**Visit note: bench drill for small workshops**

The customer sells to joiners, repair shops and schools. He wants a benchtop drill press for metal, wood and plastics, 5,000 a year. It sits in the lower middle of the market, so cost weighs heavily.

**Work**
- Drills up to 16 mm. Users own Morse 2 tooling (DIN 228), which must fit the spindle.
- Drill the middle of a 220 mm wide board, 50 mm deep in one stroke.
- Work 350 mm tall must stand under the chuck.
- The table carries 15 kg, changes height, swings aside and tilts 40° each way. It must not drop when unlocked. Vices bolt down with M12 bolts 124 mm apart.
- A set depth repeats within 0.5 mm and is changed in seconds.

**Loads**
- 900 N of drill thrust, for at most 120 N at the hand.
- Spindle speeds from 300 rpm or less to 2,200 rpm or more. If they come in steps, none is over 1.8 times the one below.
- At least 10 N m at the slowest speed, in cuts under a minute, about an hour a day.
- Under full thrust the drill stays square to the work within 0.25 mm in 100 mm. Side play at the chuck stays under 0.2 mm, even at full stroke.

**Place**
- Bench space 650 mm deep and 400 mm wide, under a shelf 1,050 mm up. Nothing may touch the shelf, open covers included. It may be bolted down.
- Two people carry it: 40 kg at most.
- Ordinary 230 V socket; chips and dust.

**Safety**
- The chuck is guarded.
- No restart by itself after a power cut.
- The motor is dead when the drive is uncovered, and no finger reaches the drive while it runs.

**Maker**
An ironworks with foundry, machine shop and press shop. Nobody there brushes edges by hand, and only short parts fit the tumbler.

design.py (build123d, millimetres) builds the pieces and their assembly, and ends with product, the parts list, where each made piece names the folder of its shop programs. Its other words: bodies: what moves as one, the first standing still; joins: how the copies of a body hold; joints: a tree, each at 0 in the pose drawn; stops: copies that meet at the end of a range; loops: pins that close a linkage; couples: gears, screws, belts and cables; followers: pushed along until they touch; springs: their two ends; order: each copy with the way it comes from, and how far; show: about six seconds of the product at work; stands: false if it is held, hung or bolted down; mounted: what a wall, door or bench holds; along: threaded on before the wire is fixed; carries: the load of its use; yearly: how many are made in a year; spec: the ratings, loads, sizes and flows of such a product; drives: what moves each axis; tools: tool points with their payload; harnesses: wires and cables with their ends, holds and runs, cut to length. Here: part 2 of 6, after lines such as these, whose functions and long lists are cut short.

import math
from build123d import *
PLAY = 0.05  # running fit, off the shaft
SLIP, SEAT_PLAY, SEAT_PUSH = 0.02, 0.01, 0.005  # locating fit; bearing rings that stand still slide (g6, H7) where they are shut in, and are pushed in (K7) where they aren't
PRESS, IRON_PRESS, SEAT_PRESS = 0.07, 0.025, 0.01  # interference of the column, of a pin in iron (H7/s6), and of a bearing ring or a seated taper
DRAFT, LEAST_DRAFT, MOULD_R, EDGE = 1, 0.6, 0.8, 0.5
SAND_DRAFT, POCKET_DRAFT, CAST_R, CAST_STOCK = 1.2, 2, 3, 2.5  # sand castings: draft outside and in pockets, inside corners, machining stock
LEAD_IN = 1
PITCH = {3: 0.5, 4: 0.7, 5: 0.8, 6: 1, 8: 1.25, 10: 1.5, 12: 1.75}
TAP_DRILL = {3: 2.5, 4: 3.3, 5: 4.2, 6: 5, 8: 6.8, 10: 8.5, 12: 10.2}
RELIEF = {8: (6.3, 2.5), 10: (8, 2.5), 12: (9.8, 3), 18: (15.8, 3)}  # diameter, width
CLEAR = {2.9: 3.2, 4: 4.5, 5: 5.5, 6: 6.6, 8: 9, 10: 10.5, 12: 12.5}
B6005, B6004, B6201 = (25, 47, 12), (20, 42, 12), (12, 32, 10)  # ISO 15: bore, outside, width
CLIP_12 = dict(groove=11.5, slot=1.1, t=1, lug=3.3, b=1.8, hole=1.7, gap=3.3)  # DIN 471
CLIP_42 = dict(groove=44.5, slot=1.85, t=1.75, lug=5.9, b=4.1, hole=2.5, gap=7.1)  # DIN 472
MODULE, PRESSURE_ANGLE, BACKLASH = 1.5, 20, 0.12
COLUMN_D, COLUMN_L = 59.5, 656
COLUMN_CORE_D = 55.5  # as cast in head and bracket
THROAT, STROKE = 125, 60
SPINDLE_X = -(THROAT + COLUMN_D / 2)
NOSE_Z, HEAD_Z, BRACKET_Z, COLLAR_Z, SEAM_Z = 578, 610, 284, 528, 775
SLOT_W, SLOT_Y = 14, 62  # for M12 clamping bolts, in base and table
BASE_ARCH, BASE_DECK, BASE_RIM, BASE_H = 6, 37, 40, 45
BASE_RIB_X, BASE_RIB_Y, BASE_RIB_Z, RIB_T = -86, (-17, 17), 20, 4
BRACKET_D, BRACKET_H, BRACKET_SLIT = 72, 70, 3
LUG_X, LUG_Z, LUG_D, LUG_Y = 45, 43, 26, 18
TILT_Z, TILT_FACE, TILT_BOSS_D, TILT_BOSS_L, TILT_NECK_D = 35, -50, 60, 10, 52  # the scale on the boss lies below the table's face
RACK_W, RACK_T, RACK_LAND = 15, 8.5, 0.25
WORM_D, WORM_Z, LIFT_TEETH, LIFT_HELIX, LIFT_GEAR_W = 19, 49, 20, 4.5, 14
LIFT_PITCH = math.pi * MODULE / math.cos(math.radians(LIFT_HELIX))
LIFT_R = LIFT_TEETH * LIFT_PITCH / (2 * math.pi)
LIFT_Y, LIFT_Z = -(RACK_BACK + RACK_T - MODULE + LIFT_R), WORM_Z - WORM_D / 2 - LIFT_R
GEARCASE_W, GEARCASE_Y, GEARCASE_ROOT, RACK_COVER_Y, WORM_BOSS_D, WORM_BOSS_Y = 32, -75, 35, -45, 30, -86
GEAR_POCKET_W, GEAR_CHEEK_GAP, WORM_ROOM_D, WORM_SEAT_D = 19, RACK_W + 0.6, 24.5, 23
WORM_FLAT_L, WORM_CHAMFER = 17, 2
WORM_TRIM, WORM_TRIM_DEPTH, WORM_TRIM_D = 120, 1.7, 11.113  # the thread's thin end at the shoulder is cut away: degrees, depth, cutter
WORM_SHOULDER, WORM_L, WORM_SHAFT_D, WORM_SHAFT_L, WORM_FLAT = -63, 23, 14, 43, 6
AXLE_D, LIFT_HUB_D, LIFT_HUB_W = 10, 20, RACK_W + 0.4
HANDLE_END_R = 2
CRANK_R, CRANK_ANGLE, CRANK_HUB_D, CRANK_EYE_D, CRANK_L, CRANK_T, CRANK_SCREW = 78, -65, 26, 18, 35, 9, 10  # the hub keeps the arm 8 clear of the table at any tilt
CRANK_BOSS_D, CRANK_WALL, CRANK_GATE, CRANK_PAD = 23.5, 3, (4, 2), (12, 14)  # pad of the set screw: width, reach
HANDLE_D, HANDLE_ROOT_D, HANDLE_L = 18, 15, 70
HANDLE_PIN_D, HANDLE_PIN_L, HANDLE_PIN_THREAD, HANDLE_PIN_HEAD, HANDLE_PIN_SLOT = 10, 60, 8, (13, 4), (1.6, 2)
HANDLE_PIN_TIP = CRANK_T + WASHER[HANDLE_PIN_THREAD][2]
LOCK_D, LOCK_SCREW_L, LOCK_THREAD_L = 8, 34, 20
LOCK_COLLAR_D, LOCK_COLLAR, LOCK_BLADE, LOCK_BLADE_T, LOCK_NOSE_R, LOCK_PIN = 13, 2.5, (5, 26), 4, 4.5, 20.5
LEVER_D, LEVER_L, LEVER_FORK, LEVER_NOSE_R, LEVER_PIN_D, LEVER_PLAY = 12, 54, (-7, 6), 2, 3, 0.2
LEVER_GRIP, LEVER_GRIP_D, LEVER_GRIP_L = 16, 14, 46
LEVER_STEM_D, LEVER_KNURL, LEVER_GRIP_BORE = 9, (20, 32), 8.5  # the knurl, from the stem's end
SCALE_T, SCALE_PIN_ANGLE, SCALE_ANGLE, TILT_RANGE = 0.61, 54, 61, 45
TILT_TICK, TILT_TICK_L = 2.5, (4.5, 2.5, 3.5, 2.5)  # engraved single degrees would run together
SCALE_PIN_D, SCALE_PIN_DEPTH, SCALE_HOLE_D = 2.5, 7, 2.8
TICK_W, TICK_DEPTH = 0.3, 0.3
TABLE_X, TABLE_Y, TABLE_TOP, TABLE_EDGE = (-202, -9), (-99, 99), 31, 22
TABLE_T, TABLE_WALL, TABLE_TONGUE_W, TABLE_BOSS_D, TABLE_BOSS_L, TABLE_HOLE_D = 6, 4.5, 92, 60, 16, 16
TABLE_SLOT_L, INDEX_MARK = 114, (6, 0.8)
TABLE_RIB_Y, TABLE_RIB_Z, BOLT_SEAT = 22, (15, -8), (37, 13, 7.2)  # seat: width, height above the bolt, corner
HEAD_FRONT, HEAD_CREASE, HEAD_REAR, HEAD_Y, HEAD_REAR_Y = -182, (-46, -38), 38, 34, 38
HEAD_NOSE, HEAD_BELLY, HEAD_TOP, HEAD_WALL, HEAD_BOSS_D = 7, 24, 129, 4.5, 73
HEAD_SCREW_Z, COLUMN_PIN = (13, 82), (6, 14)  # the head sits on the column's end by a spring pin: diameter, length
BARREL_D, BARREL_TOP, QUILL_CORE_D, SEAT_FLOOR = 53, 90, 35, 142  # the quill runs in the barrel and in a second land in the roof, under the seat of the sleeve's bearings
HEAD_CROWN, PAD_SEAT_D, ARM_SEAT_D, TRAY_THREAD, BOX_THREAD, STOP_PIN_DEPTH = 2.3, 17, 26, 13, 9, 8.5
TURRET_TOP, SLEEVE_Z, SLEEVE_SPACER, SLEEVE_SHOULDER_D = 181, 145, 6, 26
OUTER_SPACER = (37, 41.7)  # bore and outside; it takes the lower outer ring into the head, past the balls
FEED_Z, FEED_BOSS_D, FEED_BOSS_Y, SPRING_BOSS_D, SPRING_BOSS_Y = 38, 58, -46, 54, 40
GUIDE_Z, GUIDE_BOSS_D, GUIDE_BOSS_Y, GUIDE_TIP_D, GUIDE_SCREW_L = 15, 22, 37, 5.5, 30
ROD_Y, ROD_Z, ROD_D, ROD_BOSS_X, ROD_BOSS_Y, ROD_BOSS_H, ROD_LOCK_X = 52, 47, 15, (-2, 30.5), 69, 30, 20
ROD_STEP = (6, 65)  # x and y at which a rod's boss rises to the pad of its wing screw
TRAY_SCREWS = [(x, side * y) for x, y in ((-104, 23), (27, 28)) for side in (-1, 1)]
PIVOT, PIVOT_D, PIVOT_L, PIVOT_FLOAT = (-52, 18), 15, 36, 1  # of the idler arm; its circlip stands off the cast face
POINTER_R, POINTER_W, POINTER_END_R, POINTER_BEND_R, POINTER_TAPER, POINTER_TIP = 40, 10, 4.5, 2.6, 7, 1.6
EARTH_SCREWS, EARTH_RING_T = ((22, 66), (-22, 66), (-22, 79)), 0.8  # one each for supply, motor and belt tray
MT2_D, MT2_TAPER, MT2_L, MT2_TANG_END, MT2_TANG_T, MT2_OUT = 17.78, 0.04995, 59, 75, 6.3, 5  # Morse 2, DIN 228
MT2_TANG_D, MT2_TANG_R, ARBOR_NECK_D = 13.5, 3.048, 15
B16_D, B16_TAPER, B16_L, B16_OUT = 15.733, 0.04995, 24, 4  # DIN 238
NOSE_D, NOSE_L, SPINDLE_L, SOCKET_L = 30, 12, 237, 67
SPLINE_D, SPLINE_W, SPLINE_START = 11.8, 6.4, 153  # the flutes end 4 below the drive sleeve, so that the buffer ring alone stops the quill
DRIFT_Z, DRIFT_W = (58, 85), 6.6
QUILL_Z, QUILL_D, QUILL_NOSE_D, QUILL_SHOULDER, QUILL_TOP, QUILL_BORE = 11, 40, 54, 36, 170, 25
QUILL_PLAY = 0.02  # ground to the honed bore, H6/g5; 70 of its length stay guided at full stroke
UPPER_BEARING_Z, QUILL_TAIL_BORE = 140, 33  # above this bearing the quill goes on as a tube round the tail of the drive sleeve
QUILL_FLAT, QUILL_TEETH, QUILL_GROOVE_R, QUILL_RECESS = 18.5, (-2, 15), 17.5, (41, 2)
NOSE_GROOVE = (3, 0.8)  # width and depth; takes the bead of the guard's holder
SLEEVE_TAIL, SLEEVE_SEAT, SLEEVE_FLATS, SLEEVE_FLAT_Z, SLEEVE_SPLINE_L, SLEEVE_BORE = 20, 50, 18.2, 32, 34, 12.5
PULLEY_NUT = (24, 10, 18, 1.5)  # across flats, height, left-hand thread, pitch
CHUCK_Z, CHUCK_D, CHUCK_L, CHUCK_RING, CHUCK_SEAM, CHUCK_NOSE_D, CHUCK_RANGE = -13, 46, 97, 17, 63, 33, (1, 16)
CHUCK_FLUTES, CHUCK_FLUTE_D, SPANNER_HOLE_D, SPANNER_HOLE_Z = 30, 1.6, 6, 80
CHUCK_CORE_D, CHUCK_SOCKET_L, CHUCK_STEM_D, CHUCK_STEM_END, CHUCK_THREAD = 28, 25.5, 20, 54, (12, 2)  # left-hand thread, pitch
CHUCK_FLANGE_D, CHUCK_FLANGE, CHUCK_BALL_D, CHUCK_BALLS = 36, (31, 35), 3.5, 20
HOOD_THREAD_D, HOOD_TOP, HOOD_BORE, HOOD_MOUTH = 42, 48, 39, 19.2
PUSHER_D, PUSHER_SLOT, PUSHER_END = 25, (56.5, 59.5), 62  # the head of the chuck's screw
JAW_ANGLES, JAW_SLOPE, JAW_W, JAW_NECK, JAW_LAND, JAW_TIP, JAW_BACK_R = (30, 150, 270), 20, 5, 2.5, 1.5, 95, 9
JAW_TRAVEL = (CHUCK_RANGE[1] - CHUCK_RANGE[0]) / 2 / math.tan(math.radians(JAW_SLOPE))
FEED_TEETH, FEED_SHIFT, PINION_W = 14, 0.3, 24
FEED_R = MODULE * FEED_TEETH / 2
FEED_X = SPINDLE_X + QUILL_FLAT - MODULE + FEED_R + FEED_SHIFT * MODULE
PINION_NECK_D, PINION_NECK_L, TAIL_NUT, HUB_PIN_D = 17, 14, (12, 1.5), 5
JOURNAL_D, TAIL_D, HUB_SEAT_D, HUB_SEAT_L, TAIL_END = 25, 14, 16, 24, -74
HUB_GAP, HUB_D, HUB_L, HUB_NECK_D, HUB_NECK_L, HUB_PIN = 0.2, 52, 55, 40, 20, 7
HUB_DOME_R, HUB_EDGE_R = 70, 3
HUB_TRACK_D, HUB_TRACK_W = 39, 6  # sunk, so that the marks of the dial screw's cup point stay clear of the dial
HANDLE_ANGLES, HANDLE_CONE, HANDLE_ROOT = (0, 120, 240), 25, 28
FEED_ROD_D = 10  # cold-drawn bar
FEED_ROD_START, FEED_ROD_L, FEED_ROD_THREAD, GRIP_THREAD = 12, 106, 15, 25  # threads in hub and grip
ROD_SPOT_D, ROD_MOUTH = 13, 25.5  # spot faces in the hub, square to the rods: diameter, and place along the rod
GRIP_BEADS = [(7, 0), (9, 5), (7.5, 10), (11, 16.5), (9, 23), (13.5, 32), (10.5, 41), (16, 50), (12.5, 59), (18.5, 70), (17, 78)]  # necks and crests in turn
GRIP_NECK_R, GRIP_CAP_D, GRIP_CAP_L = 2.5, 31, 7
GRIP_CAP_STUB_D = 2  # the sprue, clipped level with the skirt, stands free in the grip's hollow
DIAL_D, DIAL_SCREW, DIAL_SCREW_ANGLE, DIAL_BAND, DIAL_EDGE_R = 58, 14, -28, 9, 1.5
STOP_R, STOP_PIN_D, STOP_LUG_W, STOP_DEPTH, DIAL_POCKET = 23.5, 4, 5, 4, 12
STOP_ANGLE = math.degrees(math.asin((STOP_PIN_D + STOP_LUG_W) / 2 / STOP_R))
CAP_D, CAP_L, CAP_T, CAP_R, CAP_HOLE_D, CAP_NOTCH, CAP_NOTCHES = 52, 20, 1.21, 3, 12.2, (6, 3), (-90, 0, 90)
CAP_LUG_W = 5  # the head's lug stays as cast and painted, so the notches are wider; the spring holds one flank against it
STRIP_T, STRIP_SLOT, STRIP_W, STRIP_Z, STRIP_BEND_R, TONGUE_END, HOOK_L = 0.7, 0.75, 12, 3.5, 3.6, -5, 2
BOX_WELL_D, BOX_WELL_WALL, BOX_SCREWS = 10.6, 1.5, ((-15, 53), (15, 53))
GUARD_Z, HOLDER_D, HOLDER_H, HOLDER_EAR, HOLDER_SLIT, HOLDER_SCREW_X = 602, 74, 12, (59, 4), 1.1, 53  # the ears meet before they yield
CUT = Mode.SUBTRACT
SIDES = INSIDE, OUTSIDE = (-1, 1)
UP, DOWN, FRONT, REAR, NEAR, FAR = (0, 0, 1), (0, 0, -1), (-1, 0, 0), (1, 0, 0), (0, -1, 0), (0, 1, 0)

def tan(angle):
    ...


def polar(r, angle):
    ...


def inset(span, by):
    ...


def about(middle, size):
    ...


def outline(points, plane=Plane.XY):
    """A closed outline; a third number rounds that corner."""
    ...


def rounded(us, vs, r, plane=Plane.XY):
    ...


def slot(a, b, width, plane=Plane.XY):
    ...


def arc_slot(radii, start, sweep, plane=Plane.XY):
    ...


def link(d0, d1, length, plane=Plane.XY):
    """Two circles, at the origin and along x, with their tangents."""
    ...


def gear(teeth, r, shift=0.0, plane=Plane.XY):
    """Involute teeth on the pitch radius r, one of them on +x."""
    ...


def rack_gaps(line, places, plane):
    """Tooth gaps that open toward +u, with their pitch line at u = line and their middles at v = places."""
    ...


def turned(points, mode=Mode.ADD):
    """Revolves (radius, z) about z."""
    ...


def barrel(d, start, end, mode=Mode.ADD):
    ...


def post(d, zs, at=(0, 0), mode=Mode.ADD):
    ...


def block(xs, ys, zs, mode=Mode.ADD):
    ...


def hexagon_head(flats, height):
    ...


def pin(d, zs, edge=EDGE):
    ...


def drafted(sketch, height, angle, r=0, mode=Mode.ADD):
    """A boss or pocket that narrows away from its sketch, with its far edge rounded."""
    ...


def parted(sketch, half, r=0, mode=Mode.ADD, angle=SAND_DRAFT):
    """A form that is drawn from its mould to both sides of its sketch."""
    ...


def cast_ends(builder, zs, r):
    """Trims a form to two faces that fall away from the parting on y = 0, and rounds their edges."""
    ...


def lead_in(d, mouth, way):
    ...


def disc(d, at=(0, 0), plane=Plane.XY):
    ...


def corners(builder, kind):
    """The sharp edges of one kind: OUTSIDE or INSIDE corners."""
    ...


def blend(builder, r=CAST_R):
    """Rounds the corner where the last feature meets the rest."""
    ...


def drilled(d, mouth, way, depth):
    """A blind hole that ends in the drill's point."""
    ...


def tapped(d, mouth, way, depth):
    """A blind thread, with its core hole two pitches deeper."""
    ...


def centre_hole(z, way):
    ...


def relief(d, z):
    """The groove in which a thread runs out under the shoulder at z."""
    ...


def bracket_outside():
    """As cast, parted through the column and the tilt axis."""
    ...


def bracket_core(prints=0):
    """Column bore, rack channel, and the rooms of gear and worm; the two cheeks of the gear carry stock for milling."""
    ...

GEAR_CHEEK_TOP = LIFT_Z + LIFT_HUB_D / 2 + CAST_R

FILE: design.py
def scale_pin_place(side):
    """On the tilt boss, with z along the pin."""
    return Pos(TILT_FACE + TILT_BOSS_L / 2, 0, TILT_Z) * Rot(side * SCALE_PIN_ANGLE, 0, 0) * Pos(0, 0, TILT_BOSS_D / 2)


def make_table_bracket():
    with BuildPart() as bracket:
        add(bracket_outside())
        add(bracket_core(), mode=CUT)
        block((2 * TILT_FACE, TILT_FACE), about(0, BRACKET_D), (0, BRACKET_H), CUT)
        block(about(0, BRACKET_D), (2 * WORM_BOSS_Y, WORM_BOSS_Y), (0, BRACKET_H), CUT)
        post(COLUMN_D + PLAY, (0, BRACKET_H), mode=CUT)
        block((0, LUG_X + LUG_D), about(0, BRACKET_SLIT), (0, BRACKET_H), CUT)
        barrel(CLEAR[LOCK_D], (LUG_X, 0, LUG_Z), (LUG_X, LUG_Y, LUG_Z), CUT)
        barrel(LOCK_D, (LUG_X, 0, LUG_Z), (LUG_X, -LUG_Y, LUG_Z), CUT)
        extrude(slot((0, 0), (0, LIFT_Y - LIFT_HUB_D / 2), GEAR_CHEEK_GAP), GEAR_CHEEK_TOP, mode=CUT)
        barrel(WORM_SEAT_D, (0, 0, WORM_Z), (0, WORM_SHOULDER, WORM_Z), CUT)
        barrel(WORM_SHAFT_D, (0, 0, WORM_Z), (0, WORM_BOSS_Y, WORM_Z), CUT)
        barrel(AXLE_D, (-GEARCASE_W, LIFT_Y, LIFT_Z), (GEARCASE_W, LIFT_Y, LIFT_Z), CUT)
        barrel(12, (0, 0, TILT_Z), (TILT_FACE, 0, TILT_Z), CUT)
        with Locations(*[scale_pin_place(side) for side in SIDES]):
            drilled(SCALE_PIN_D, (0, 0, 0), DOWN, SCALE_PIN_DEPTH)
    return bracket.part


WORM_ROOT_R, WORM_ROOT_W, WORM_MESH = WORM_D / 2 - 1.25 * MODULE, math.pi * MODULE / 2 + BACKLASH - 2.5 * MODULE * tan(PRESSURE_ANGLE), WORM_SHOULDER - LIFT_Y
WORM_TRIM_R, WORM_RUN_OUT = WORM_ROOT_R + WORM_TRIM_D / 2 + 2 * PLAY, -360 * (WORM_MESH + WORM_ROOT_W / 2) / LIFT_PITCH % 360  # the angle at which the thread's root meets the shoulder


def make_worm():
    """Single start, right hand; its shoulder lies on z = 0 and its shaft points to +z."""
    tip, shaft = WORM_D / 2 + MODULE, (WORM_SHAFT_D - PLAY) / 2
    with BuildPart() as turn:
        with BuildLine() as lead:
            Helix(LIFT_PITCH, LIFT_PITCH, WORM_D / 2)
        sweep(rack_gaps(WORM_D / 2, [0], Plane.XZ), lead.line, is_frenet=True)
    with BuildPart() as worm:
        with Locations(Rot(0, 0, 90)):
            Cylinder(tip, WORM_L, align=(Align.CENTER, Align.CENTER, Align.MAX))
        for k in range(-3, 3):
            add(Pos(0, 0, WORM_MESH + k * LIFT_PITCH) * turn.part, mode=CUT)
        turned([(WORM_ROOT_R - EDGE, -WORM_L), (tip + EDGE, -WORM_L), (tip + EDGE, WORM_CHAMFER - WORM_L), (tip, WORM_CHAMFER - WORM_L)], CUT)
        extrude(arc_slot(about(WORM_TRIM_R, WORM_TRIM_D), WORM_RUN_OUT - WORM_TRIM, WORM_TRIM), WORM_TRIM_DEPTH, both=True, mode=CUT)
        pin(2 * shaft, (-1, WORM_SHAFT_L))
        with Locations(Rot(0, 0, CRANK_ANGLE)):
            block((WORM_FLAT, tip), about(0, WORM_SHAFT_D), (WORM_SHAFT_L - WORM_FLAT_L, WORM_SHAFT_L), CUT)
    return worm.part


def make_lift_gear():
    twist = math.degrees(LIFT_GEAR_W * tan(LIFT_HELIX) / LIFT_R)
    with BuildPart() as wheel:
        teeth = gear(LIFT_TEETH, LIFT_R, plane=Plane.XY.offset(-LIFT_GEAR_W / 2).rotated((0, 0, -twist / 2)))
        add(Solid.extrude_linear_with_rotation(teeth.face(), (0, 0, -LIFT_GEAR_W / 2), (0, 0, LIFT_GEAR_W), twist))
        post(LIFT_HUB_D, about(0, LIFT_HUB_W))
        post(AXLE_D + 2 * PLAY, about(0, 2 * RACK_W), mode=CUT)
    return wheel.part


def make_gear_axle():
    with BuildPart() as axle:
        pin(AXLE_D + IRON_PRESS, about(0, GEARCASE_W))
    return axle.part


def crank_pocket():
    """Hollows the arm from behind, from hub to eye."""
    with BuildPart() as pocket:
        with BuildSketch(Plane.XY.offset(CRANK_L - CRANK_T), mode=Mode.PRIVATE) as plan:
            add(link(CRANK_HUB_D - 2 * CRANK_WALL, CRANK_EYE_D - 2 * CRANK_WALL, CRANK_R))
            Circle(CRANK_BOSS_D / 2 + 1.2, mode=CUT)
            with Locations((CRANK_R, 0)):
                Circle(HANDLE_PIN_THREAD, mode=CUT)
            fillet(plan.vertices(), 2)
        drafted(plan.sketch, CRANK_T - CRANK_WALL, 4, 1.2)
    return pocket.part


def crank_plan(outside, ledge):
    """An outline on the back of the arm, with the pad of the set screw."""
    half, reach = CRANK_PAD[0] / 2 + ledge, CRANK_PAD[1] + ledge
    with BuildSketch() as plan:
        add(outside)
        add(rounded((-half, half), (-reach, 0), 1.5 + ledge))
        fillet([plan.vertices().filter_by_position(Axis.X, *about(side * half, 0.01)).sort_by(Axis.Y)[-1] for side in SIDES], CAST_R - ledge)
    return Pos(0, 0, CRANK_L - CRANK_T) * plan.sketch


def crank_casting():
    """Parted at the back of its arm, with a cored lead for each hole."""
    back = CRANK_L - CRANK_T
    with BuildPart() as crank:
        drafted(crank_plan(link(CRANK_HUB_D, CRANK_EYE_D, CRANK_R), (CRANK_HUB_D - CRANK_BOSS_D) / 2), CRANK_T, 2, 2)
        drafted(crank_plan(disc(CRANK_BOSS_D), 0), -back, 1.5)
        fillet(corners(crank, INSIDE), 1)
        block((-CRANK_HUB_D / 2, 0), about(0, CRANK_GATE[0]), (back, back + CRANK_GATE[1]))  # the land on which the gate is trimmed
        add(crank_pocket(), mode=CUT)
        for z, way in ((0, 1), (CRANK_L, -1)):
            drafted(disc(WORM_SHAFT_D - 0.5, plane=Plane.XY.offset(z)), way * CRANK_L / 2, 2.7, mode=CUT)
        drafted(disc(TAP_DRILL[HANDLE_PIN_THREAD] - 0.3, (CRANK_R, 0), Plane.XY.offset(back)), CRANK_T, 3.2, mode=CUT)
    return crank.part


def make_crank():
    with BuildPart() as crank:
        add(crank_casting())
        post(WORM_SHAFT_D, (0, CRANK_L), mode=CUT)
        post(HANDLE_PIN_THREAD, (0, CRANK_L), (CRANK_R, 0), CUT)
        barrel(6, (0, 0, CRANK_SCREW), (0, -CRANK_HUB_D, CRANK_SCREW), CUT)
    return crank.part


def make_crank_handle():
    bore = HANDLE_PIN_D / 2 + 0.1
    well, floor = HANDLE_PIN_HEAD[0] / 2 + 0.2, HANDLE_PIN_L - 0.4
    with BuildPart() as handle:
        turned([(bore, 0), (HANDLE_ROOT_D / 2, 0), (HANDLE_D / 2, HANDLE_L, HANDLE_END_R), (well + 0.2, HANDLE_L), (well, floor), (bore + floor * tan(DRAFT / 2) + 0.02, floor)])
    return handle.part


def make_handle_pin():
    (head, high), (width, depth) = HANDLE_PIN_HEAD, HANDLE_PIN_SLOT
    top = HANDLE_PIN_L + high
    with BuildPart() as axle:
        pin(HANDLE_PIN_THREAD, (-HANDLE_PIN_TIP, 1), LEAD_IN)
        post(HANDLE_PIN_D, (0, HANDLE_PIN_L))
        turned([(0, HANDLE_PIN_L), (head / 2, HANDLE_PIN_L), (head / 2, top - EDGE), (head / 2 - EDGE, top), (0, top)])
        relief(HANDLE_PIN_THREAD, 0)
        block(about(0, head), about(0, width), (top - depth, top), CUT)
    return axle.part


def make_lock_screw():
    collar, neck, end = LOCK_COLLAR_D / 2, LEVER_D / 2, LOCK_BLADE[1]
    with BuildPart() as screw:
        pin(LOCK_D, (-LOCK_SCREW_L, LOCK_COLLAR), 2 * EDGE)
        turned([(0, 0), (collar, 0), (collar, LOCK_COLLAR), (neck, LOCK_COLLAR), (neck, end, LOCK_NOSE_R), (0, end)])
        for side in SIDES:
            block((side * LOCK_BLADE_T / 2, side * collar), about(0, LOCK_COLLAR_D), LOCK_BLADE, CUT)
        barrel(LEVER_PIN_D + LEVER_PLAY, (-collar, 0, LOCK_PIN), (collar, 0, LOCK_PIN), CUT)
    return screw.part


def make_lock_lever():
    """Hangs from its pin at the origin; hardened, so that the fork doesn't spread."""
    stem, top = LEVER_STEM_D / 2, LEVER_FORK[1]
    with BuildPart() as lever:
        turned([(0, -LEVER_L), (stem - EDGE, -LEVER_L), (stem, EDGE - LEVER_L), (stem, -LEVER_GRIP), (LEVER_D / 2, -LEVER_GRIP), (LEVER_D / 2, top, LEVER_NOSE_R), (0, top)])
        block(about(0, LOCK_BLADE_T + LEVER_PLAY), about(0, LEVER_D), LEVER_FORK, CUT)
        barrel(LEVER_PIN_D, (-LEVER_D, 0, 0), (LEVER_D, 0, 0), CUT)
    return lever.part


def make_lever_grip():
    with BuildPart() as grip:
        turned([(0, -LEVER_GRIP_L), (LEVER_GRIP_D / 2 - 0.4, -LEVER_GRIP_L, 4), (LEVER_GRIP_D / 2, 0), (0, 0)])
        post(LEVER_GRIP_BORE, (LEVER_GRIP - LEVER_L - 1, 0), mode=CUT)
    return grip.part


def scale_band(r, width, angles, ticks):
    """A rolled strip about z with engraved ticks (angle, length) that start at its edge on z = 0."""
    revolve(outline([(r, 0), (r + SCALE_T, 0), (r + SCALE_T, width), (r, width)], Plane.XZ.rotated((0, 0, angles[0]))), Axis.Z, angles[1] - angles[0])
    for length in {length for _, length in ticks}:
        with Locations(*[Rot(0, 0, angle) for angle, long in ticks if long == length]):
            block((r + SCALE_T - TICK_DEPTH, r + 1), about(0, TICK_W), (0, length), CUT)


TILT_TICKS = round(TILT_RANGE / TILT_TICK)
TILT_BAND = dict(r=TILT_BOSS_D / 2, width=TILT_BOSS_L - 1, angles=(-SCALE_ANGLE, SCALE_ANGLE), ticks=[(TILT_TICK * k, TILT_TICK_L[k % 4]) for k in range(-TILT_TICKS, TILT_TICKS + 1)])


def make_tilt_scale():
    middle = TILT_BAND["width"] / 2
    with BuildPart() as strip:
        scale_band(**TILT_BAND)
        for side in SIDES:
            barrel(SCALE_HOLE_D, (0, 0, middle), (*polar(TILT_BOSS_D, side * SCALE_PIN_ANGLE), middle), CUT)
    return strip.part


def table_casting(stock=0):
    """Parted at its top; the stock lies on the top and the pivot face."""
    rim, ceiling, top = TABLE_TOP - TABLE_EDGE, TABLE_TOP - TABLE_T, TABLE_TOP + stock
    (front, rear), y, tongue, r = TABLE_X, TABLE_Y[1], TABLE_TONGUE_W / 2, TABLE_BOSS_D / 2
    back, face, lean = -TABLE_BOSS_L - 2.5, stock + 1.5, ceiling * tan(SAND_DRAFT)
    half = [(front, y, 3), (rear, y, 3), (rear, tongue + 3, 3), (face, tongue - face / 3)]
    with BuildPart() as table:
        drafted(outline([*[(x, -v, *more) for x, v, *more in half], *half[::-1]], Plane.XY.offset(top)), rim - top, SAND_DRAFT)
        drafted(rounded(inset(TABLE_X, TABLE_WALL), inset(TABLE_Y, TABLE_WALL), 5, Plane.XY.offset(rim)), ceiling - rim, POCKET_DRAFT, mode=CUT)
        with BuildPart():
            with BuildSketch(Plane.YZ):
                with BuildLine():
                    Polyline((r, 0), (r + lean, ceiling), (-r - lean, ceiling), (-r, 0))
                    ThreePointArc((-r, 0), (0, lean - r), (r, 0))
                make_face()
            extrude(amount=2 * TABLE_BOSS_L, both=True)
            drafted(rounded((back, face), about(0, TABLE_TONGUE_W), 3, Plane.XY.offset(top)), -r - top, SAND_DRAFT, mode=Mode.INTERSECT)
        for side in SIDES:  # ribs
            with BuildPart():
                drafted(rounded((front + 2, rear), about(side * TABLE_RIB_Y, RIB_T), 1, Plane.XY.offset(TABLE_RIB_Z[1])), ceiling - TABLE_RIB_Z[1], -SAND_DRAFT)
                extrude(outline([(front, ceiling), (front, TABLE_RIB_Z[0]), (rear, TABLE_RIB_Z[1]), (rear, ceiling)], Plane.XZ), y, both=True, mode=Mode.INTERSECT)
        fillet(corners(table, INSIDE).filter_by_position(Axis.Z, -r, ceiling - 1), CAST_R + 0.5)
        fillet(corners(table, INSIDE), CAST_R)
        for side in SIDES:
            drafted(slot(*[(x, side * SLOT_Y) for x in about(SPINDLE_X - TILT_FACE, TABLE_SLOT_L)], SLOT_W, Plane.XY.offset(ceiling)), top - ceiling, POCKET_DRAFT, mode=CUT)
    return table.part


def make_table():
    length, width = INDEX_MARK
    with BuildPart() as table:
        add(table_casting())
        block((0, 5), TABLE_Y, (-TABLE_BOSS_D, TABLE_TOP), CUT)
        extrude(rounded((-2 * TABLE_BOSS_L, -TABLE_BOSS_L), about(0, BOLT_SEAT[0]), BOLT_SEAT[2], Plane.XY.offset(BOLT_SEAT[1])), -TABLE_BOSS_D, mode=CUT)
        post(TABLE_HOLE_D, (0, TABLE_TOP), (SPINDLE_X - TILT_FACE, 0), CUT)
        barrel(CLEAR[12], (0, 0, 0), (-TABLE_BOSS_L, 0, 0), CUT)
        extrude(slot((-length, 0), (0, 0), width, Plane.XY.offset(TABLE_TOP)), -TICK_DEPTH, mode=CUT)  # read against the tilt scale
    return table.part


# ======== Head

COLUMN_PIN_Z = BASE_H + COLUMN_L - HEAD_Z + COLUMN_PIN[0] / 2
SLEEVE_TOP = SLEEVE_Z + 2 * B6004[2] + SLEEVE_SPACER


def head_outside():
    """As cast, parted through column and spindle."""
    front, top, nose, rear = HEAD_FRONT - CAST_STOCK - 0.5, HEAD_TOP + HEAD_CROWN, HEAD_NOSE - CAST_STOCK - 0.5, HEAD_REAR + 5
    root, feed = HEAD_Y - 1, (FEED_X, FEED_Z)
    near, far = Plane.XZ.offset(root), Plane.XZ.offset(-root)
    with BuildPart() as head:
        extrude(outline([(front - 5, -HEAD_Y), (HEAD_CREASE[0], -HEAD_Y, 6), (HEAD_CREASE[1], -HEAD_REAR_Y, 6), (HEAD_REAR - 1, -HEAD_REAR_Y, CAST_R), (HEAD_REAR, 5), (front - 5, 5)]), top + 5)
        cast_ends(head, (-5, top), 1.5)
        with BuildPart(mode=Mode.INTERSECT) as underside:
            extrude(outline([(front, nose), (FEED_X + 13, nose), (FEED_X + 33, HEAD_BELLY, 8), (rear, HEAD_BELLY), (rear, top + 5), (front, top + 5)], Plane.XZ), rear, both=True)
            draft(underside.faces().filter_by(Plane.XZ, reverse=True), Plane.XZ, SAND_DRAFT)
            with BuildPart() as column_boss:
                post(HEAD_BOSS_D, (-5, HEAD_BELLY + 5))
                cast_ends(column_boss, (0, top), 2)
            blend(underside)
            split(bisect_by=Plane.XZ)
            mirror(about=Plane.XZ)
        drafted(disc(FEED_BOSS_D + 0.5, feed, near), CAST_STOCK - FEED_BOSS_Y - root, SAND_DRAFT)
        blend(head)
        drafted(disc(SPRING_BOSS_D, feed, far), root - SPRING_BOSS_Y, SAND_DRAFT)
        blend(head)
        for side in SIDES:
            drafted(rounded(ROD_BOSS_X, about(ROD_Z, ROD_BOSS_H), 5, Plane.XZ.offset(side * root)), side * (ROD_BOSS_Y - root), SAND_DRAFT, 2)
            blend(head)
        for side in SIDES:
            (x, y), ahead, rise = ROD_STEP, ROD_BOSS_X[0] - 1, ROD_BOSS_Y + 1 - ROD_STEP[1]
            extrude(outline([(ahead, side * y), (x, side * y, CAST_R), (x + rise, side * (y + rise)), (ahead, side * (y + rise))]), HEAD_TOP, dir=UP, mode=CUT)
        drafted(rounded(about(FEED_X, CAP_LUG_W), about(FEED_Z + CAP_D / 2, 7), 1, far), root - SPRING_BOSS_Y - CAP_NOTCH[1] + 0.2, SAND_DRAFT)  # lug for the cap's notches
        drafted(disc(GUIDE_BOSS_D, (SPINDLE_X, GUIDE_Z), far), root - GUIDE_BOSS_Y, 45)
        with BuildPart():  # bearing boss inside the spindle pulley
            post(BARREL_D, (HEAD_TOP, TURRET_TOP + 5), (SPINDLE_X, 0))
            parted(rounded((front, rear), (0, TURRET_TOP + CAST_STOCK), 2, Plane.XZ), HEAD_Y, mode=Mode.INTERSECT)
        fillet(corners(head, INSIDE).filter_by_position(Axis.Z, HEAD_TOP, TURRET_TOP), CAST_R)
    return head.part


HEAD_OPENING = (FEED_X + 38, HEAD_CREASE[0])


def head_core(prints=0):
    """The room inside, open underneath, with the bores of quill and column."""
    inner_y, roof, floor, r = HEAD_Y - HEAD_WALL, HEAD_TOP + HEAD_CROWN - HEAD_WALL, HEAD_BELLY + 6, CAST_R + 1
    sleeve, front, rear, waist, pinion = -HEAD_BOSS_D / 2, HEAD_FRONT + 6, HEAD_REAR - 6, HEAD_SCREW_Z[1] - 9, JOURNAL_D / 2 + 5.5
    (left, right), barrel_back = HEAD_OPENING, SPINDLE_X + BARREL_D / 2
    with BuildPart() as core:
        parted(outline([(left, 0, r), (right, 0, r), (right, floor, r), (rear, floor, r), (rear, waist, r), (sleeve, waist, r), (sleeve, roof, r), (barrel_back, roof, r),
                        (barrel_back, roof - 10, r), (front, roof - 10, r), (front, BARREL_TOP, r), (barrel_back, BARREL_TOP, r), (barrel_back, FEED_Z + pinion, r),
                        (FEED_X + pinion, FEED_Z + pinion, 15), (FEED_X + pinion, floor, r), (left, floor, r)], Plane.XZ), inner_y)
        boss = PIVOT_D / 2 + 5.5
        drafted(rounded((PIVOT[0] - boss, 0), (HEAD_TOP - PIVOT_L, TURRET_TOP), r, Plane.XZ.offset(-HEAD_Y)), HEAD_Y - PIVOT[1] + boss, SAND_DRAFT, CAST_R, CUT)
        for x, y in TRAY_SCREWS[:2]:
            side = math.copysign(1, y)
            drafted(rounded(about(x, PAD_SEAT_D), (HEAD_TOP - TRAY_THREAD + 3, TURRET_TOP), r, Plane.XZ.offset(-side * HEAD_Y)), side * (HEAD_Y - abs(y) + PAD_SEAT_D / 2), SAND_DRAFT, CAST_R, CUT)
        fillet(corners(core, OUTSIDE), CAST_R)
        parted(rounded((sleeve + 4, rear - 4), (floor + 1, waist - 1), r + 1, Plane.XZ), HEAD_REAR_Y - HEAD_WALL, CAST_R)
        post(COLUMN_CORE_D, (-prints, HEAD_TOP + HEAD_CROWN + prints))
        post(QUILL_CORE_D, (-prints, TURRET_TOP + CAST_STOCK + prints), (SPINDLE_X, 0))
    return core.part


CIRCLIP_GROOVES = (SLEEVE_Z - CLIP_42["slot"], SLEEVE_TOP)
PINION_FLOOR = PINION_W / 2 + 0.2


def make_head():
    spindle, across, height = (SPINDLE_X, 0), about(0, 2 * ROD_BOSS_Y), (0, TURRET_TOP)
    with BuildPart() as head:
        add(head_outside())
        add(head_core(), mode=CUT)
        block((2 * HEAD_FRONT, HEAD_FRONT), across, height, CUT)
        block((HEAD_FRONT, HEAD_OPENING[0]), across, (0, HEAD_NOSE), CUT)
        block((HEAD_FRONT, HEAD_OPENING[0]), (-ROD_BOSS_Y, FEED_BOSS_Y), height, CUT)
        post(2 * BARREL_D, (TURRET_TOP, 2 * TURRET_TOP), spindle, CUT)
        post(COLUMN_D + PLAY, height, mode=CUT)
        post(QUILL_D, height, spindle, CUT)
        post(B6004[1] + SEAT_PLAY, (SEAT_FLOOR, TURRET_TOP), spindle, CUT)
        for z in CIRCLIP_GROOVES:
            post(CLIP_42["groove"], (z, z + CLIP_42["slot"]), spindle, CUT)
        barrel(JOURNAL_D, (FEED_X, FEED_BOSS_Y, FEED_Z), (FEED_X, PINION_FLOOR, FEED_Z), CUT)
        barrel(TAIL_D, (FEED_X, 0, FEED_Z), (FEED_X, SPRING_BOSS_Y, FEED_Z), CUT)
        for d, mouth, way in ((COLUMN_D, (0, 0, 0.5), UP), (B6004[1], (*spindle, TURRET_TOP), DOWN), (JOURNAL_D, (FEED_X, FEED_BOSS_Y, FEED_Z), FAR)):
            lead_in(d, mouth, way)
        drilled(STOP_PIN_D, (FEED_X, FEED_BOSS_Y, FEED_Z + STOP_R), FAR, STOP_PIN_DEPTH)
        barrel(8, (SPINDLE_X, 0, GUIDE_Z), (SPINDLE_X, GUIDE_BOSS_Y, GUIDE_Z), CUT)
        tapped(4, (FEED_X - POINTER_R, -HEAD_Y, FEED_Z), FAR, BOX_THREAD)
        for z in HEAD_SCREW_Z:
            barrel(8, (0, 0, z), (0, -HEAD_REAR_Y, z), CUT)
        barrel(COLUMN_PIN[0], (0, 0, COLUMN_PIN_Z), (0, -HEAD_REAR_Y, COLUMN_PIN_Z), CUT)
        for side in SIDES:
            barrel(ROD_D, *[(x, side * ROD_Y, ROD_Z) for x in ROD_BOSS_X], CUT)
            barrel(8, (ROD_LOCK_X, side * ROD_Y, ROD_Z), (ROD_LOCK_X, side * ROD_BOSS_Y, ROD_Z), CUT)
        post(PIVOT_D, (HEAD_TOP - PIVOT_L, HEAD_TOP), PIVOT, CUT)
        post(ARM_SEAT_D, (HEAD_TOP, TURRET_TOP), PIVOT, CUT)
        for place in TRAY_SCREWS:
            post(PAD_SEAT_D, (HEAD_TOP, TURRET_TOP), place, CUT)
            tapped(6, (*place, HEAD_TOP), DOWN, TRAY_THREAD)
        for y, z in (*BOX_SCREWS, *EARTH_SCREWS):
            tapped(4, (HEAD_FRONT, y, z), REAR, BOX_THREAD)
    return head.part


# ======== Spindle, quill and drive sleeve

SPINDLE_CLIP_Z = UPPER_BEARING_Z + B6201[2]


def morse(z):
    return (MT2_D - MT2_TAPER * z) / 2


def b16(depth):
    return (B16_D - B16_TAPER * depth) / 2


def spline(d, width, z):
    """Four straight-sided teeth."""
    with BuildSketch(Plane.XY.offset(z)) as sketch:
        Rectangle(2 * d, width)
        Rectangle(width, 2 * d)
        Circle(d / 2, mode=Mode.INTERSECT)
    return sketch.sketch


def spindle_outside():
    """(radius, z) from the lower bearing's shoulder to the upper bearing's seat."""
    seat, top, body, stem = (B6005[0] + SEAT_PRESS) / 2, (B6201[0] + SEAT_PRESS) / 2, B6005[0] / 2 - EDGE, 8
    past = NOSE_L + B6005[2] + 1
    return [(seat, NOSE_L), (seat, past), (body, past + EDGE), (body, DRIFT_Z[1] + 6), (stem, DRIFT_Z[1] + 14), (stem, UPPER_BEARING_Z), (top, UPPER_BEARING_Z)]


def make_spindle():
    top, groove, clip = (B6201[0] + SEAT_PRESS) / 2, CLIP_12["groove"] / 2, SPINDLE_CLIP_Z + CLIP_12["slot"]
    with BuildPart() as spindle:
        turned([(morse(0), 0), (NOSE_D / 2 - 2 * EDGE, 0), (NOSE_D / 2, 2 * EDGE), (NOSE_D / 2, NOSE_L), *spindle_outside(), (top, SPINDLE_CLIP_Z), (groove, SPINDLE_CLIP_Z), (groove, clip),
                (top, clip), (top, SPLINE_START), (0, SPLINE_START), (0, SOCKET_L + morse(SOCKET_L) * tan(31)), (morse(SOCKET_L), SOCKET_L)])  # Morse 2 socket
        extrude(spline(SPLINE_D, SPLINE_W - PLAY, SPLINE_START), SPINDLE_L - SPLINE_START)
        centre_hole(SPINDLE_L, -1)
        extrude(slot(*[(0, z) for z in inset(DRIFT_Z, DRIFT_W / 2)], DRIFT_W, Plane.XZ), NOSE_D, both=True, mode=CUT)
    return spindle.part


QUILL_MESH, QUILL_GUIDE = HEAD_Z + FEED_Z - NOSE_Z, HEAD_Z + GUIDE_Z - NOSE_Z
QUILL_FLAT_Z, QUILL_GROOVE, QUILL_GROOVE_W = inset((QUILL_MESH, QUILL_MESH + STROKE), -14), (QUILL_GUIDE - 3, QUILL_GUIDE + STROKE - PLAY), GUIDE_TIP_D + 2 * PLAY
QUILL_WINDOW, QUILL_WINDOW_W = (DRIFT_Z[0] + 3, DRIFT_Z[1]), GUIDE_TIP_D - 2 * PLAY
NOSE_GROOVE_D, NOSE_GROOVE_Z = QUILL_NOSE_D - 2 * NOSE_GROOVE[1], about(GUARD_Z + HOLDER_H / 2 - NOSE_Z, NOSE_GROOVE[0])


def make_quill():
    r, nose, tube, seat = (QUILL_D - QUILL_PLAY) / 2, QUILL_NOSE_D / 2, QUILL_TAIL_BORE / 2, NOSE_L + B6005[2]
    lower, upper, recess, roof = (B6005[1] - SEAT_PRESS) / 2, (B6201[1] - SEAT_PUSH) / 2, QUILL_RECESS[0] / 2, seat + QUILL_RECESS[1]
    with BuildPart() as quill:
        turned([(lower, QUILL_Z), (nose - EDGE, QUILL_Z), (nose, QUILL_Z + EDGE), (nose, QUILL_SHOULDER), (r, QUILL_SHOULDER), (r, QUILL_TOP - 2 * EDGE), (r - EDGE, QUILL_TOP),
                (tube, QUILL_TOP), (tube, SPINDLE_CLIP_Z + LEAD_IN), (upper, SPINDLE_CLIP_Z), (upper, UPPER_BEARING_Z), (QUILL_BORE / 2, UPPER_BEARING_Z),
                (QUILL_BORE / 2, roof), (recess, roof), (recess, seat), (lower, seat)])
        with Locations((0, 0, NOSE_GROOVE_Z[0])):
            add(make_ring(NOSE_GROOVE_D, QUILL_NOSE_D, NOSE_GROOVE[0]), mode=CUT)
        block((QUILL_FLAT, nose), about(0, QUILL_D), QUILL_FLAT_Z, CUT)
        extrude(rack_gaps(QUILL_FLAT - MODULE, [QUILL_MESH + k * math.pi * MODULE for k in range(*QUILL_TEETH)], Plane.XZ), QUILL_D / 2, both=True, mode=CUT)
        extrude(slot(*[(0, z) for z in QUILL_GROOVE], QUILL_GROOVE_W, Plane.XZ.offset(-QUILL_GROOVE_R)), -5, mode=CUT)  # its end stops the stroke
        extrude(slot(*[(0, z) for z in QUILL_WINDOW], QUILL_WINDOW_W, Plane.XZ), QUILL_D, both=True, mode=CUT)  # window for the drift
    return quill.part


def make_arbor():
    """Morse 2 shank with tang, B16 nose; z = 0 is the Morse gauge line."""
    end, root, neck, tang = CHUCK_Z - B16_L, CHUCK_Z + B16_OUT, ARBOR_NECK_D / 2, MT2_TANG_D / 2
    with BuildPart() as arbor:
        turned([(0, end), (b16(B16_L) - EDGE, end), (b16(B16_L - EDGE), end + EDGE), (b16(-B16_OUT), root), (neck, root), (neck, -MT2_OUT),
                *[(morse(z) + SEAT_PRESS / 2, z) for z in (-MT2_OUT, MT2_L)], (tang, MT2_L), (tang, MT2_TANG_END - 3 * EDGE), (tang - 3 * EDGE, MT2_TANG_END), (0, MT2_TANG_END)])
        for side in SIDES:
            flank, beyond = side * MT2_TANG_T / 2, side * MT2_D
            extrude(outline([(flank, MT2_L, MT2_TANG_R), (beyond, MT2_L), (beyond, MT2_TANG_END), (flank, MT2_TANG_END)], Plane.XZ), MT2_D, both=True, mode=CUT)
    return arbor.part


def hood_cone(depth):
    """The radius of the cone on which the jaws close."""
    return HOOD_MOUTH / 2 + (CHUCK_L - depth) * tan(JAW_SLOPE)


HOOD_KNEE = CHUCK_L - (HOOD_BORE - HOOD_MOUTH) / 2 / tan(JAW_SLOPE)


def flutes(r, zs):
    with PolarLocations(r + 0.3, CHUCK_FLUTES):
        post(CHUCK_FLUTE_D, zs, mode=CUT)

def make_chuck_body():
    """B16 socket, DIN 238; its flange carries the thrust balls and its stem is the screw's nut."""
    core, flange, stem, nut, (race, under) = CHUCK_CORE_D / 2, CHUCK_FLANGE_D / 2, CHUCK_STEM_D / 2, CHUCK_THREAD[0] / 2, CHUCK_FLANGE
    with BuildPart() as body:
        turned([(b16(0), 0), (core, 0), (core, -race), (flange, -race), (flange, -under), (stem, -under, 2), (stem, -CHUCK_STEM_END), (nut, -CHUCK_STEM_END),
                (nut, -CHUCK_SOCKET_L), (b16(CHUCK_SOCKET_L), -CHUCK_SOCKET_L)])
    return body.part


def make_chuck_collar():
    """The hand holds the body by it."""
    r, bore, edge = CHUCK_D / 2 - 1, CHUCK_CORE_D / 2, 3 * EDGE
    with BuildPart() as collar:
        turned([(bore, 0), (r - edge, 0), (r, -edge), (r, -CHUCK_RING), (bore, -CHUCK_RING)])
        flutes(r, (-3, 2 - CHUCK_RING))
    return collar.part


def make_chuck_balls():
    """In their cage; z = 0 is their middle."""
    with BuildPart() as cage:
        post(CHUCK_FLANGE_D + EDGE, about(0, EDGE))
        post(CHUCK_CORE_D + 2 * PLAY, about(0, EDGE), mode=CUT)
        with PolarLocations((CHUCK_CORE_D + CHUCK_FLANGE_D) / 4, CHUCK_BALLS):
            Sphere(CHUCK_BALL_D / 2)
    return cage.part


def make_chuck_sleeve():
    r, top, bore, room, thread = CHUCK_D / 2, -CHUCK_RING - 2 * PLAY, (CHUCK_CORE_D + PLAY) / 2, CHUCK_FLANGE_D / 2 + EDGE, HOOD_THREAD_D / 2
    race = CHUCK_BALL_D + SLIP - CHUCK_FLANGE[0]
    with BuildPart() as sleeve:
        turned([(bore, top), (r - 3, top), (r - 3, top - 3), (r, top - 5), (r, 1 - CHUCK_SEAM), (r - EDGE, -CHUCK_SEAM), (thread, -CHUCK_SEAM), (thread, -HOOD_TOP),
                (room, -HOOD_TOP), (room, race), (bore, race)])
        flutes(r, (top - 9, 5 - CHUCK_SEAM))
    return sleeve.part


def make_chuck_hood():
    """Screws into the sleeve and clamps the jaw guide."""
    r, thread, bore, top = CHUCK_D / 2, HOOD_THREAD_D / 2, HOOD_BORE / 2, -HOOD_TOP - EDGE
    with BuildPart() as hood:
        turned([(bore, top), (thread, top), (thread, -CHUCK_SEAM), (r - EDGE, -CHUCK_SEAM), (r, -CHUCK_SEAM - 1), (r - EDGE, 4 - SPANNER_HOLE_Z, 20), (CHUCK_NOSE_D / 2, -CHUCK_L, 3),
                (HOOD_MOUTH / 2, -CHUCK_L), (bore, -HOOD_KNEE)])
        with PolarLocations(0, 6):
            barrel(SPANNER_HOLE_D, (r - 4.5, 0, -SPANNER_HOLE_Z), (r, 0, -SPANNER_HOLE_Z), CUT)
    return hood.part


def make_chuck_guide():
    """Its three slots turn the jaws, and through them the screw, with the sleeve."""
    r, room, bore, floor = HOOD_BORE / 2, PUSHER_D / 2 + PLAY, CHUCK_RANGE[1] / 2 + EDGE, -PUSHER_END - JAW_TRAVEL
    with BuildPart() as guide:
        turned([(room, -HOOD_TOP), (r, -HOOD_TOP), (r, -HOOD_KNEE), (hood_cone(JAW_TIP), -JAW_TIP), (bore, -JAW_TIP), (bore, floor), (room, floor)])
        with Locations(*[Rot(0, 0, angle) for angle in JAW_ANGLES]):
            block((0, CHUCK_D), about(0, JAW_W + 2 * PLAY), (-CHUCK_L, -PUSHER_SLOT[0]), CUT)
    return guide.part


def make_chuck_screw():
    roof, ledge = PUSHER_SLOT
    with BuildPart() as screw:
        pin(CHUCK_THREAD[0], (-PUSHER_END, -CHUCK_SOCKET_L), LEAD_IN)
        pin(PUSHER_D, (-PUSHER_END, -CHUCK_STEM_END))
        with Locations(*[Rot(0, 0, angle) for angle in JAW_ANGLES]):  # T-slots
            block((0, PUSHER_D), about(0, JAW_W + 2 * PLAY), (-ledge, -roof), CUT)
            block((0, PUSHER_D), about(0, JAW_NECK + 2 * PLAY), (-PUSHER_END, -roof), CUT)
    return screw.part


def make_chuck_jaw():
    """Stands open on +x; its round back slides down the hood's cone, and its head along the screw's T-slot."""
    face, (roof, ledge), heel = CHUCK_RANGE[1] / 2, inset(PUSHER_SLOT, PLAY), PUSHER_END + PLAY
    inward = JAW_BACK_R / math.cos(math.radians(JAW_SLOPE)) + PLAY
    with BuildPart() as jaw:
        block((face, HOOD_BORE / 2 - EDGE), about(0, JAW_W), (-JAW_TIP, -roof))
        barrel(2 * JAW_BACK_R, *[(hood_cone(depth) - inward, 0, -depth) for depth in (0, CHUCK_L)], Mode.INTERSECT)
        for side in SIDES:
            block((0, HOOD_BORE), (side * JAW_NECK / 2, side * JAW_W), (-heel, -ledge), CUT)
            land, flank = side * JAW_LAND / 2, side * (JAW_LAND / 2 + JAW_W)
            extrude(outline([(face, land), (face + JAW_W * tan(30), flank), (face, flank)], Plane.XY.offset(-JAW_TIP)), JAW_TIP, dir=UP, mode=CUT)
    return jaw.part


SLEEVE_SHOULDER, SLEEVE_END = SLEEVE_SEAT - RELIEF[PULLEY_NUT[2]][1] - 1, SLEEVE_SEAT + PULLEY_NUT[1]


def make_drive_sleeve():
    """z = 0 is the shoulder under the lower bearing; the splined tail hangs below it."""
    seat, thread, tail, bore, floor = (B6004[0] + SEAT_PRESS) / 2, PULLEY_NUT[2] / 2, SLEEVE_SHOULDER_D / 2, SLEEVE_BORE / 2, SLEEVE_SPLINE_L - SLEEVE_TAIL
    with BuildPart() as sleeve:
        turned([(0, bore - SLEEVE_TAIL), (bore, -SLEEVE_TAIL), (tail, -SLEEVE_TAIL), (tail, 0), (seat, 0), (seat, SLEEVE_SHOULDER - EDGE), (seat - EDGE, SLEEVE_SHOULDER), (thread, SLEEVE_SHOULDER),
                (thread, SLEEVE_END - LEAD_IN), (thread - LEAD_IN, SLEEVE_END), (bore, SLEEVE_END), (bore, floor), (0, floor - bore * tan(31))])
        relief(PULLEY_NUT[2], SLEEVE_SHOULDER + RELIEF[PULLEY_NUT[2]][1])
        extrude(spline(SPLINE_D + 2 * PLAY, SPLINE_W, -SLEEVE_TAIL), SLEEVE_SPLINE_L, mode=CUT)
        for side in SIDES:  # flats that the pulley drives
            block(about(0, 2 * seat), (side * SLEEVE_FLATS / 2, side * tail), (SLEEVE_FLAT_Z, SLEEVE_SHOULDER), CUT)
    return sleeve.part


def make_ring(bore, d, height):
    with BuildPart() as ring:
        post(d, (0, height))
        post(bore, (0, height), mode=CUT)
    return ring.part


def make_bearing_spacer():
    return make_ring(B6004[0] + 2 * PLAY, SLEEVE_SHOULDER_D, SLEEVE_SPACER)


def make_outer_spacer():
    return make_ring(*OUTER_SPACER, SLEEVE_SPACER)


def make_pulley_nut():
    with BuildPart() as nut:
        hexagon_head(*PULLEY_NUT[:2])
        post(PULLEY_NUT[2], (0, PULLEY_NUT[1]), mode=CUT)
    return nut.part


# ======== Feed

HUB_Z = HUB_GAP - FEED_BOSS_Y
TAIL_THREAD = -SPRING_BOSS_Y - 1


def make_pinion_shaft():
    tail, journal, seat, neck, thread = (TAIL_D - PLAY) / 2, (JOURNAL_D - PLAY) / 2, (HUB_SEAT_D - SLIP) / 2, PINION_NECK_D / 2, TAIL_NUT[0] / 2
    shoulder, end, lead_in = PINION_W / 2 + PINION_NECK_L, HUB_Z + HUB_SEAT_L, 2 * EDGE
    with BuildPart() as shaft:
        turned([(0, TAIL_END), (thread - lead_in, TAIL_END), (thread, TAIL_END + lead_in), (thread, TAIL_THREAD), (tail, TAIL_THREAD), (tail, 0), (neck, 0), (neck, shoulder),
                (journal, shoulder), (journal, HUB_Z), (seat, HUB_Z), (seat, end - lead_in), (seat - lead_in, end), (0, end)])
        relief(TAIL_NUT[0], TAIL_THREAD)
        centre_hole(TAIL_END, 1)
        centre_hole(end, -1)
        extrude(gear(FEED_TEETH, FEED_R, FEED_SHIFT), PINION_W / 2, both=True)
        block(about(0, TAIL_D), about(0, STRIP_SLOT), (TAIL_END, -SPRING_BOSS_Y - STRIP_Z), CUT)  # takes the spring's inner end
        barrel(HUB_PIN_D, (-HUB_SEAT_D, 0, HUB_Z + HUB_PIN), (HUB_SEAT_D, 0, HUB_Z + HUB_PIN), CUT)
    return shaft.part


def handle_place(angle, along):
    """On the axis of a feed rod, in the hub's frame."""
    return Rot(0, 0, angle) * Pos(0, 0, HANDLE_ROOT) * Rot(0, 90 - HANDLE_CONE, 0) * Pos(0, 0, along)


HUB_DOME_ANGLE = math.degrees(math.acos((HUB_D / 2 - HUB_EDGE_R) / (HUB_DOME_R - HUB_EDGE_R)))  # where dome and edge meet
HUB_BORE_L, ROD_THREAD_END = HUB_SEAT_L + 1, FEED_ROD_START - 1.5 * PITCH[FEED_ROD_D]


def make_feed_hub():
    neck, r, seat = (HUB_NECK_D - PLAY) / 2, HUB_D / 2, HUB_SEAT_D / 2
    edge = (r, HUB_L - HUB_DOME_R + math.sqrt(HUB_DOME_R**2 - r**2))
    with BuildPart() as hub:
        with BuildSketch(Plane.XZ) as half:
            with BuildLine():
                Polyline((0, HUB_L), (0, HUB_BORE_L + seat * tan(31)), (seat, HUB_BORE_L), (seat, EDGE), (seat + EDGE, 0), (neck - EDGE, 0), (neck, EDGE), (neck, HUB_NECK_L), (r, HUB_NECK_L), edge)
                TangentArc((0, HUB_L), edge, tangent=(1, 0))
            make_face()
            fillet(half.vertices().sort_by_distance((*edge, 0))[0], HUB_EDGE_R)
        revolve(axis=Axis.Z)
        with Locations((0, 0, DIAL_SCREW - HUB_TRACK_W / 2)):
            add(make_ring(HUB_TRACK_D, HUB_D, HUB_TRACK_W), mode=CUT)
        barrel(HUB_PIN_D, (-r, 0, HUB_PIN), (r, 0, HUB_PIN), CUT)
        with Locations(*[handle_place(angle, ROD_MOUTH) for angle in HANDLE_ANGLES]):
            post(ROD_SPOT_D, (0, r), mode=CUT)
            tapped(FEED_ROD_D, (0, 0, 0), DOWN, ROD_MOUTH - ROD_THREAD_END)
    return hub.part


def make_feed_rod():
    with BuildPart() as rod:
        pin(FEED_ROD_D, (0, FEED_ROD_L), 2 * EDGE)
    return rod.part


GRIP_L, GRIP_CAP_TAPER = GRIP_BEADS[-1][1], GRIP_CAP_L * tan(DRAFT)


def make_feed_grip():
    cap = GRIP_CAP_D / 2
    with BuildPart() as grip:
        with BuildSketch(Plane.XZ) as half:
            with BuildLine():
                for k in range(0, len(GRIP_BEADS) - 1, 2):
                    ThreePointArc(*GRIP_BEADS[k:k + 3])
                Polyline(GRIP_BEADS[-1], (cap + GRIP_CAP_TAPER, GRIP_L), (cap, GRIP_L - GRIP_CAP_L), (cap - 2, GRIP_L - GRIP_CAP_L), (9, 60), (6, GRIP_THREAD + 6), (0, GRIP_THREAD + 6),
                         (0, GRIP_THREAD), (FEED_ROD_D / 2, GRIP_THREAD), (FEED_ROD_D / 2, 0), GRIP_BEADS[0])  # cored
            make_face()
            fillet([half.vertices().sort_by_distance((*neck, 0))[0] for neck in GRIP_BEADS[2:-1:2]], GRIP_NECK_R)
        revolve(axis=Axis.Z)
    return grip.part


def make_grip_cap():
    r, stub = GRIP_CAP_D / 2 - PLAY, GRIP_CAP_STUB_D / 2
    with BuildPart() as cap:
        with BuildSketch(Plane.XZ) as half:
            with BuildLine():
                TangentArc((0, 2), (r + GRIP_CAP_TAPER, 0), tangent=(1, 0))
                Polyline((r + GRIP_CAP_TAPER, 0), (r, -GRIP_CAP_L), (r - 1.8, -GRIP_CAP_L), (r - 2, -1.5))
                TangentArc((0, 0), (r - 2, -1.5), tangent=(1, 0))
                Line((0, 0), (0, 2))
            make_face()
            add(outline([(0, -GRIP_CAP_L), (stub, -GRIP_CAP_L), (stub + GRIP_CAP_TAPER, 1), (0, 1)]))
            fillet([half.vertices().sort_by_distance((*corner, 0))[0] for corner in ((r - 2, -1.5), (stub, 0))], MOULD_R)
        revolve(axis=Axis.Z)
    return cap.part


DIAL_L, DIAL_ROOM_R = HUB_NECK_L - 0.1, STOP_R + STOP_PIN_D / 2 + 0.5


def dial_hollows():
    """The track of the stop pin, broken by the lug that meets it, and pockets behind it."""
    radii, lug, floor = (HUB_NECK_D / 2 + 2, DIAL_ROOM_R - 0.3), 90 + STOP_ANGLE - DIAL_SCREW_ANGLE, Plane.XY.offset(STOP_DEPTH)
    with BuildPart(mode=Mode.PRIVATE) as hollows:
        drafted(disc(2 * DIAL_ROOM_R + 0.8), STOP_DEPTH, 5, 0.3)
        with Locations(Rot(0, 0, lug)):
            drafted(rounded((HUB_NECK_D / 2 + 0.5, DIAL_D), about(0, STOP_LUG_W), 1, floor), -STOP_DEPTH, 3, mode=CUT)
        for start in (20, lug - 52, *[lug + 13 + 53 * k for k in range(4)]):
            drafted(arc_slot(radii, start, 39, floor), DIAL_POCKET, 3.2, 1)
        drafted(arc_slot(radii, -5, 10, floor), DIAL_SCREW - STOP_DEPTH - 5.5, 5, 1)
    add(hollows.part, mode=CUT)
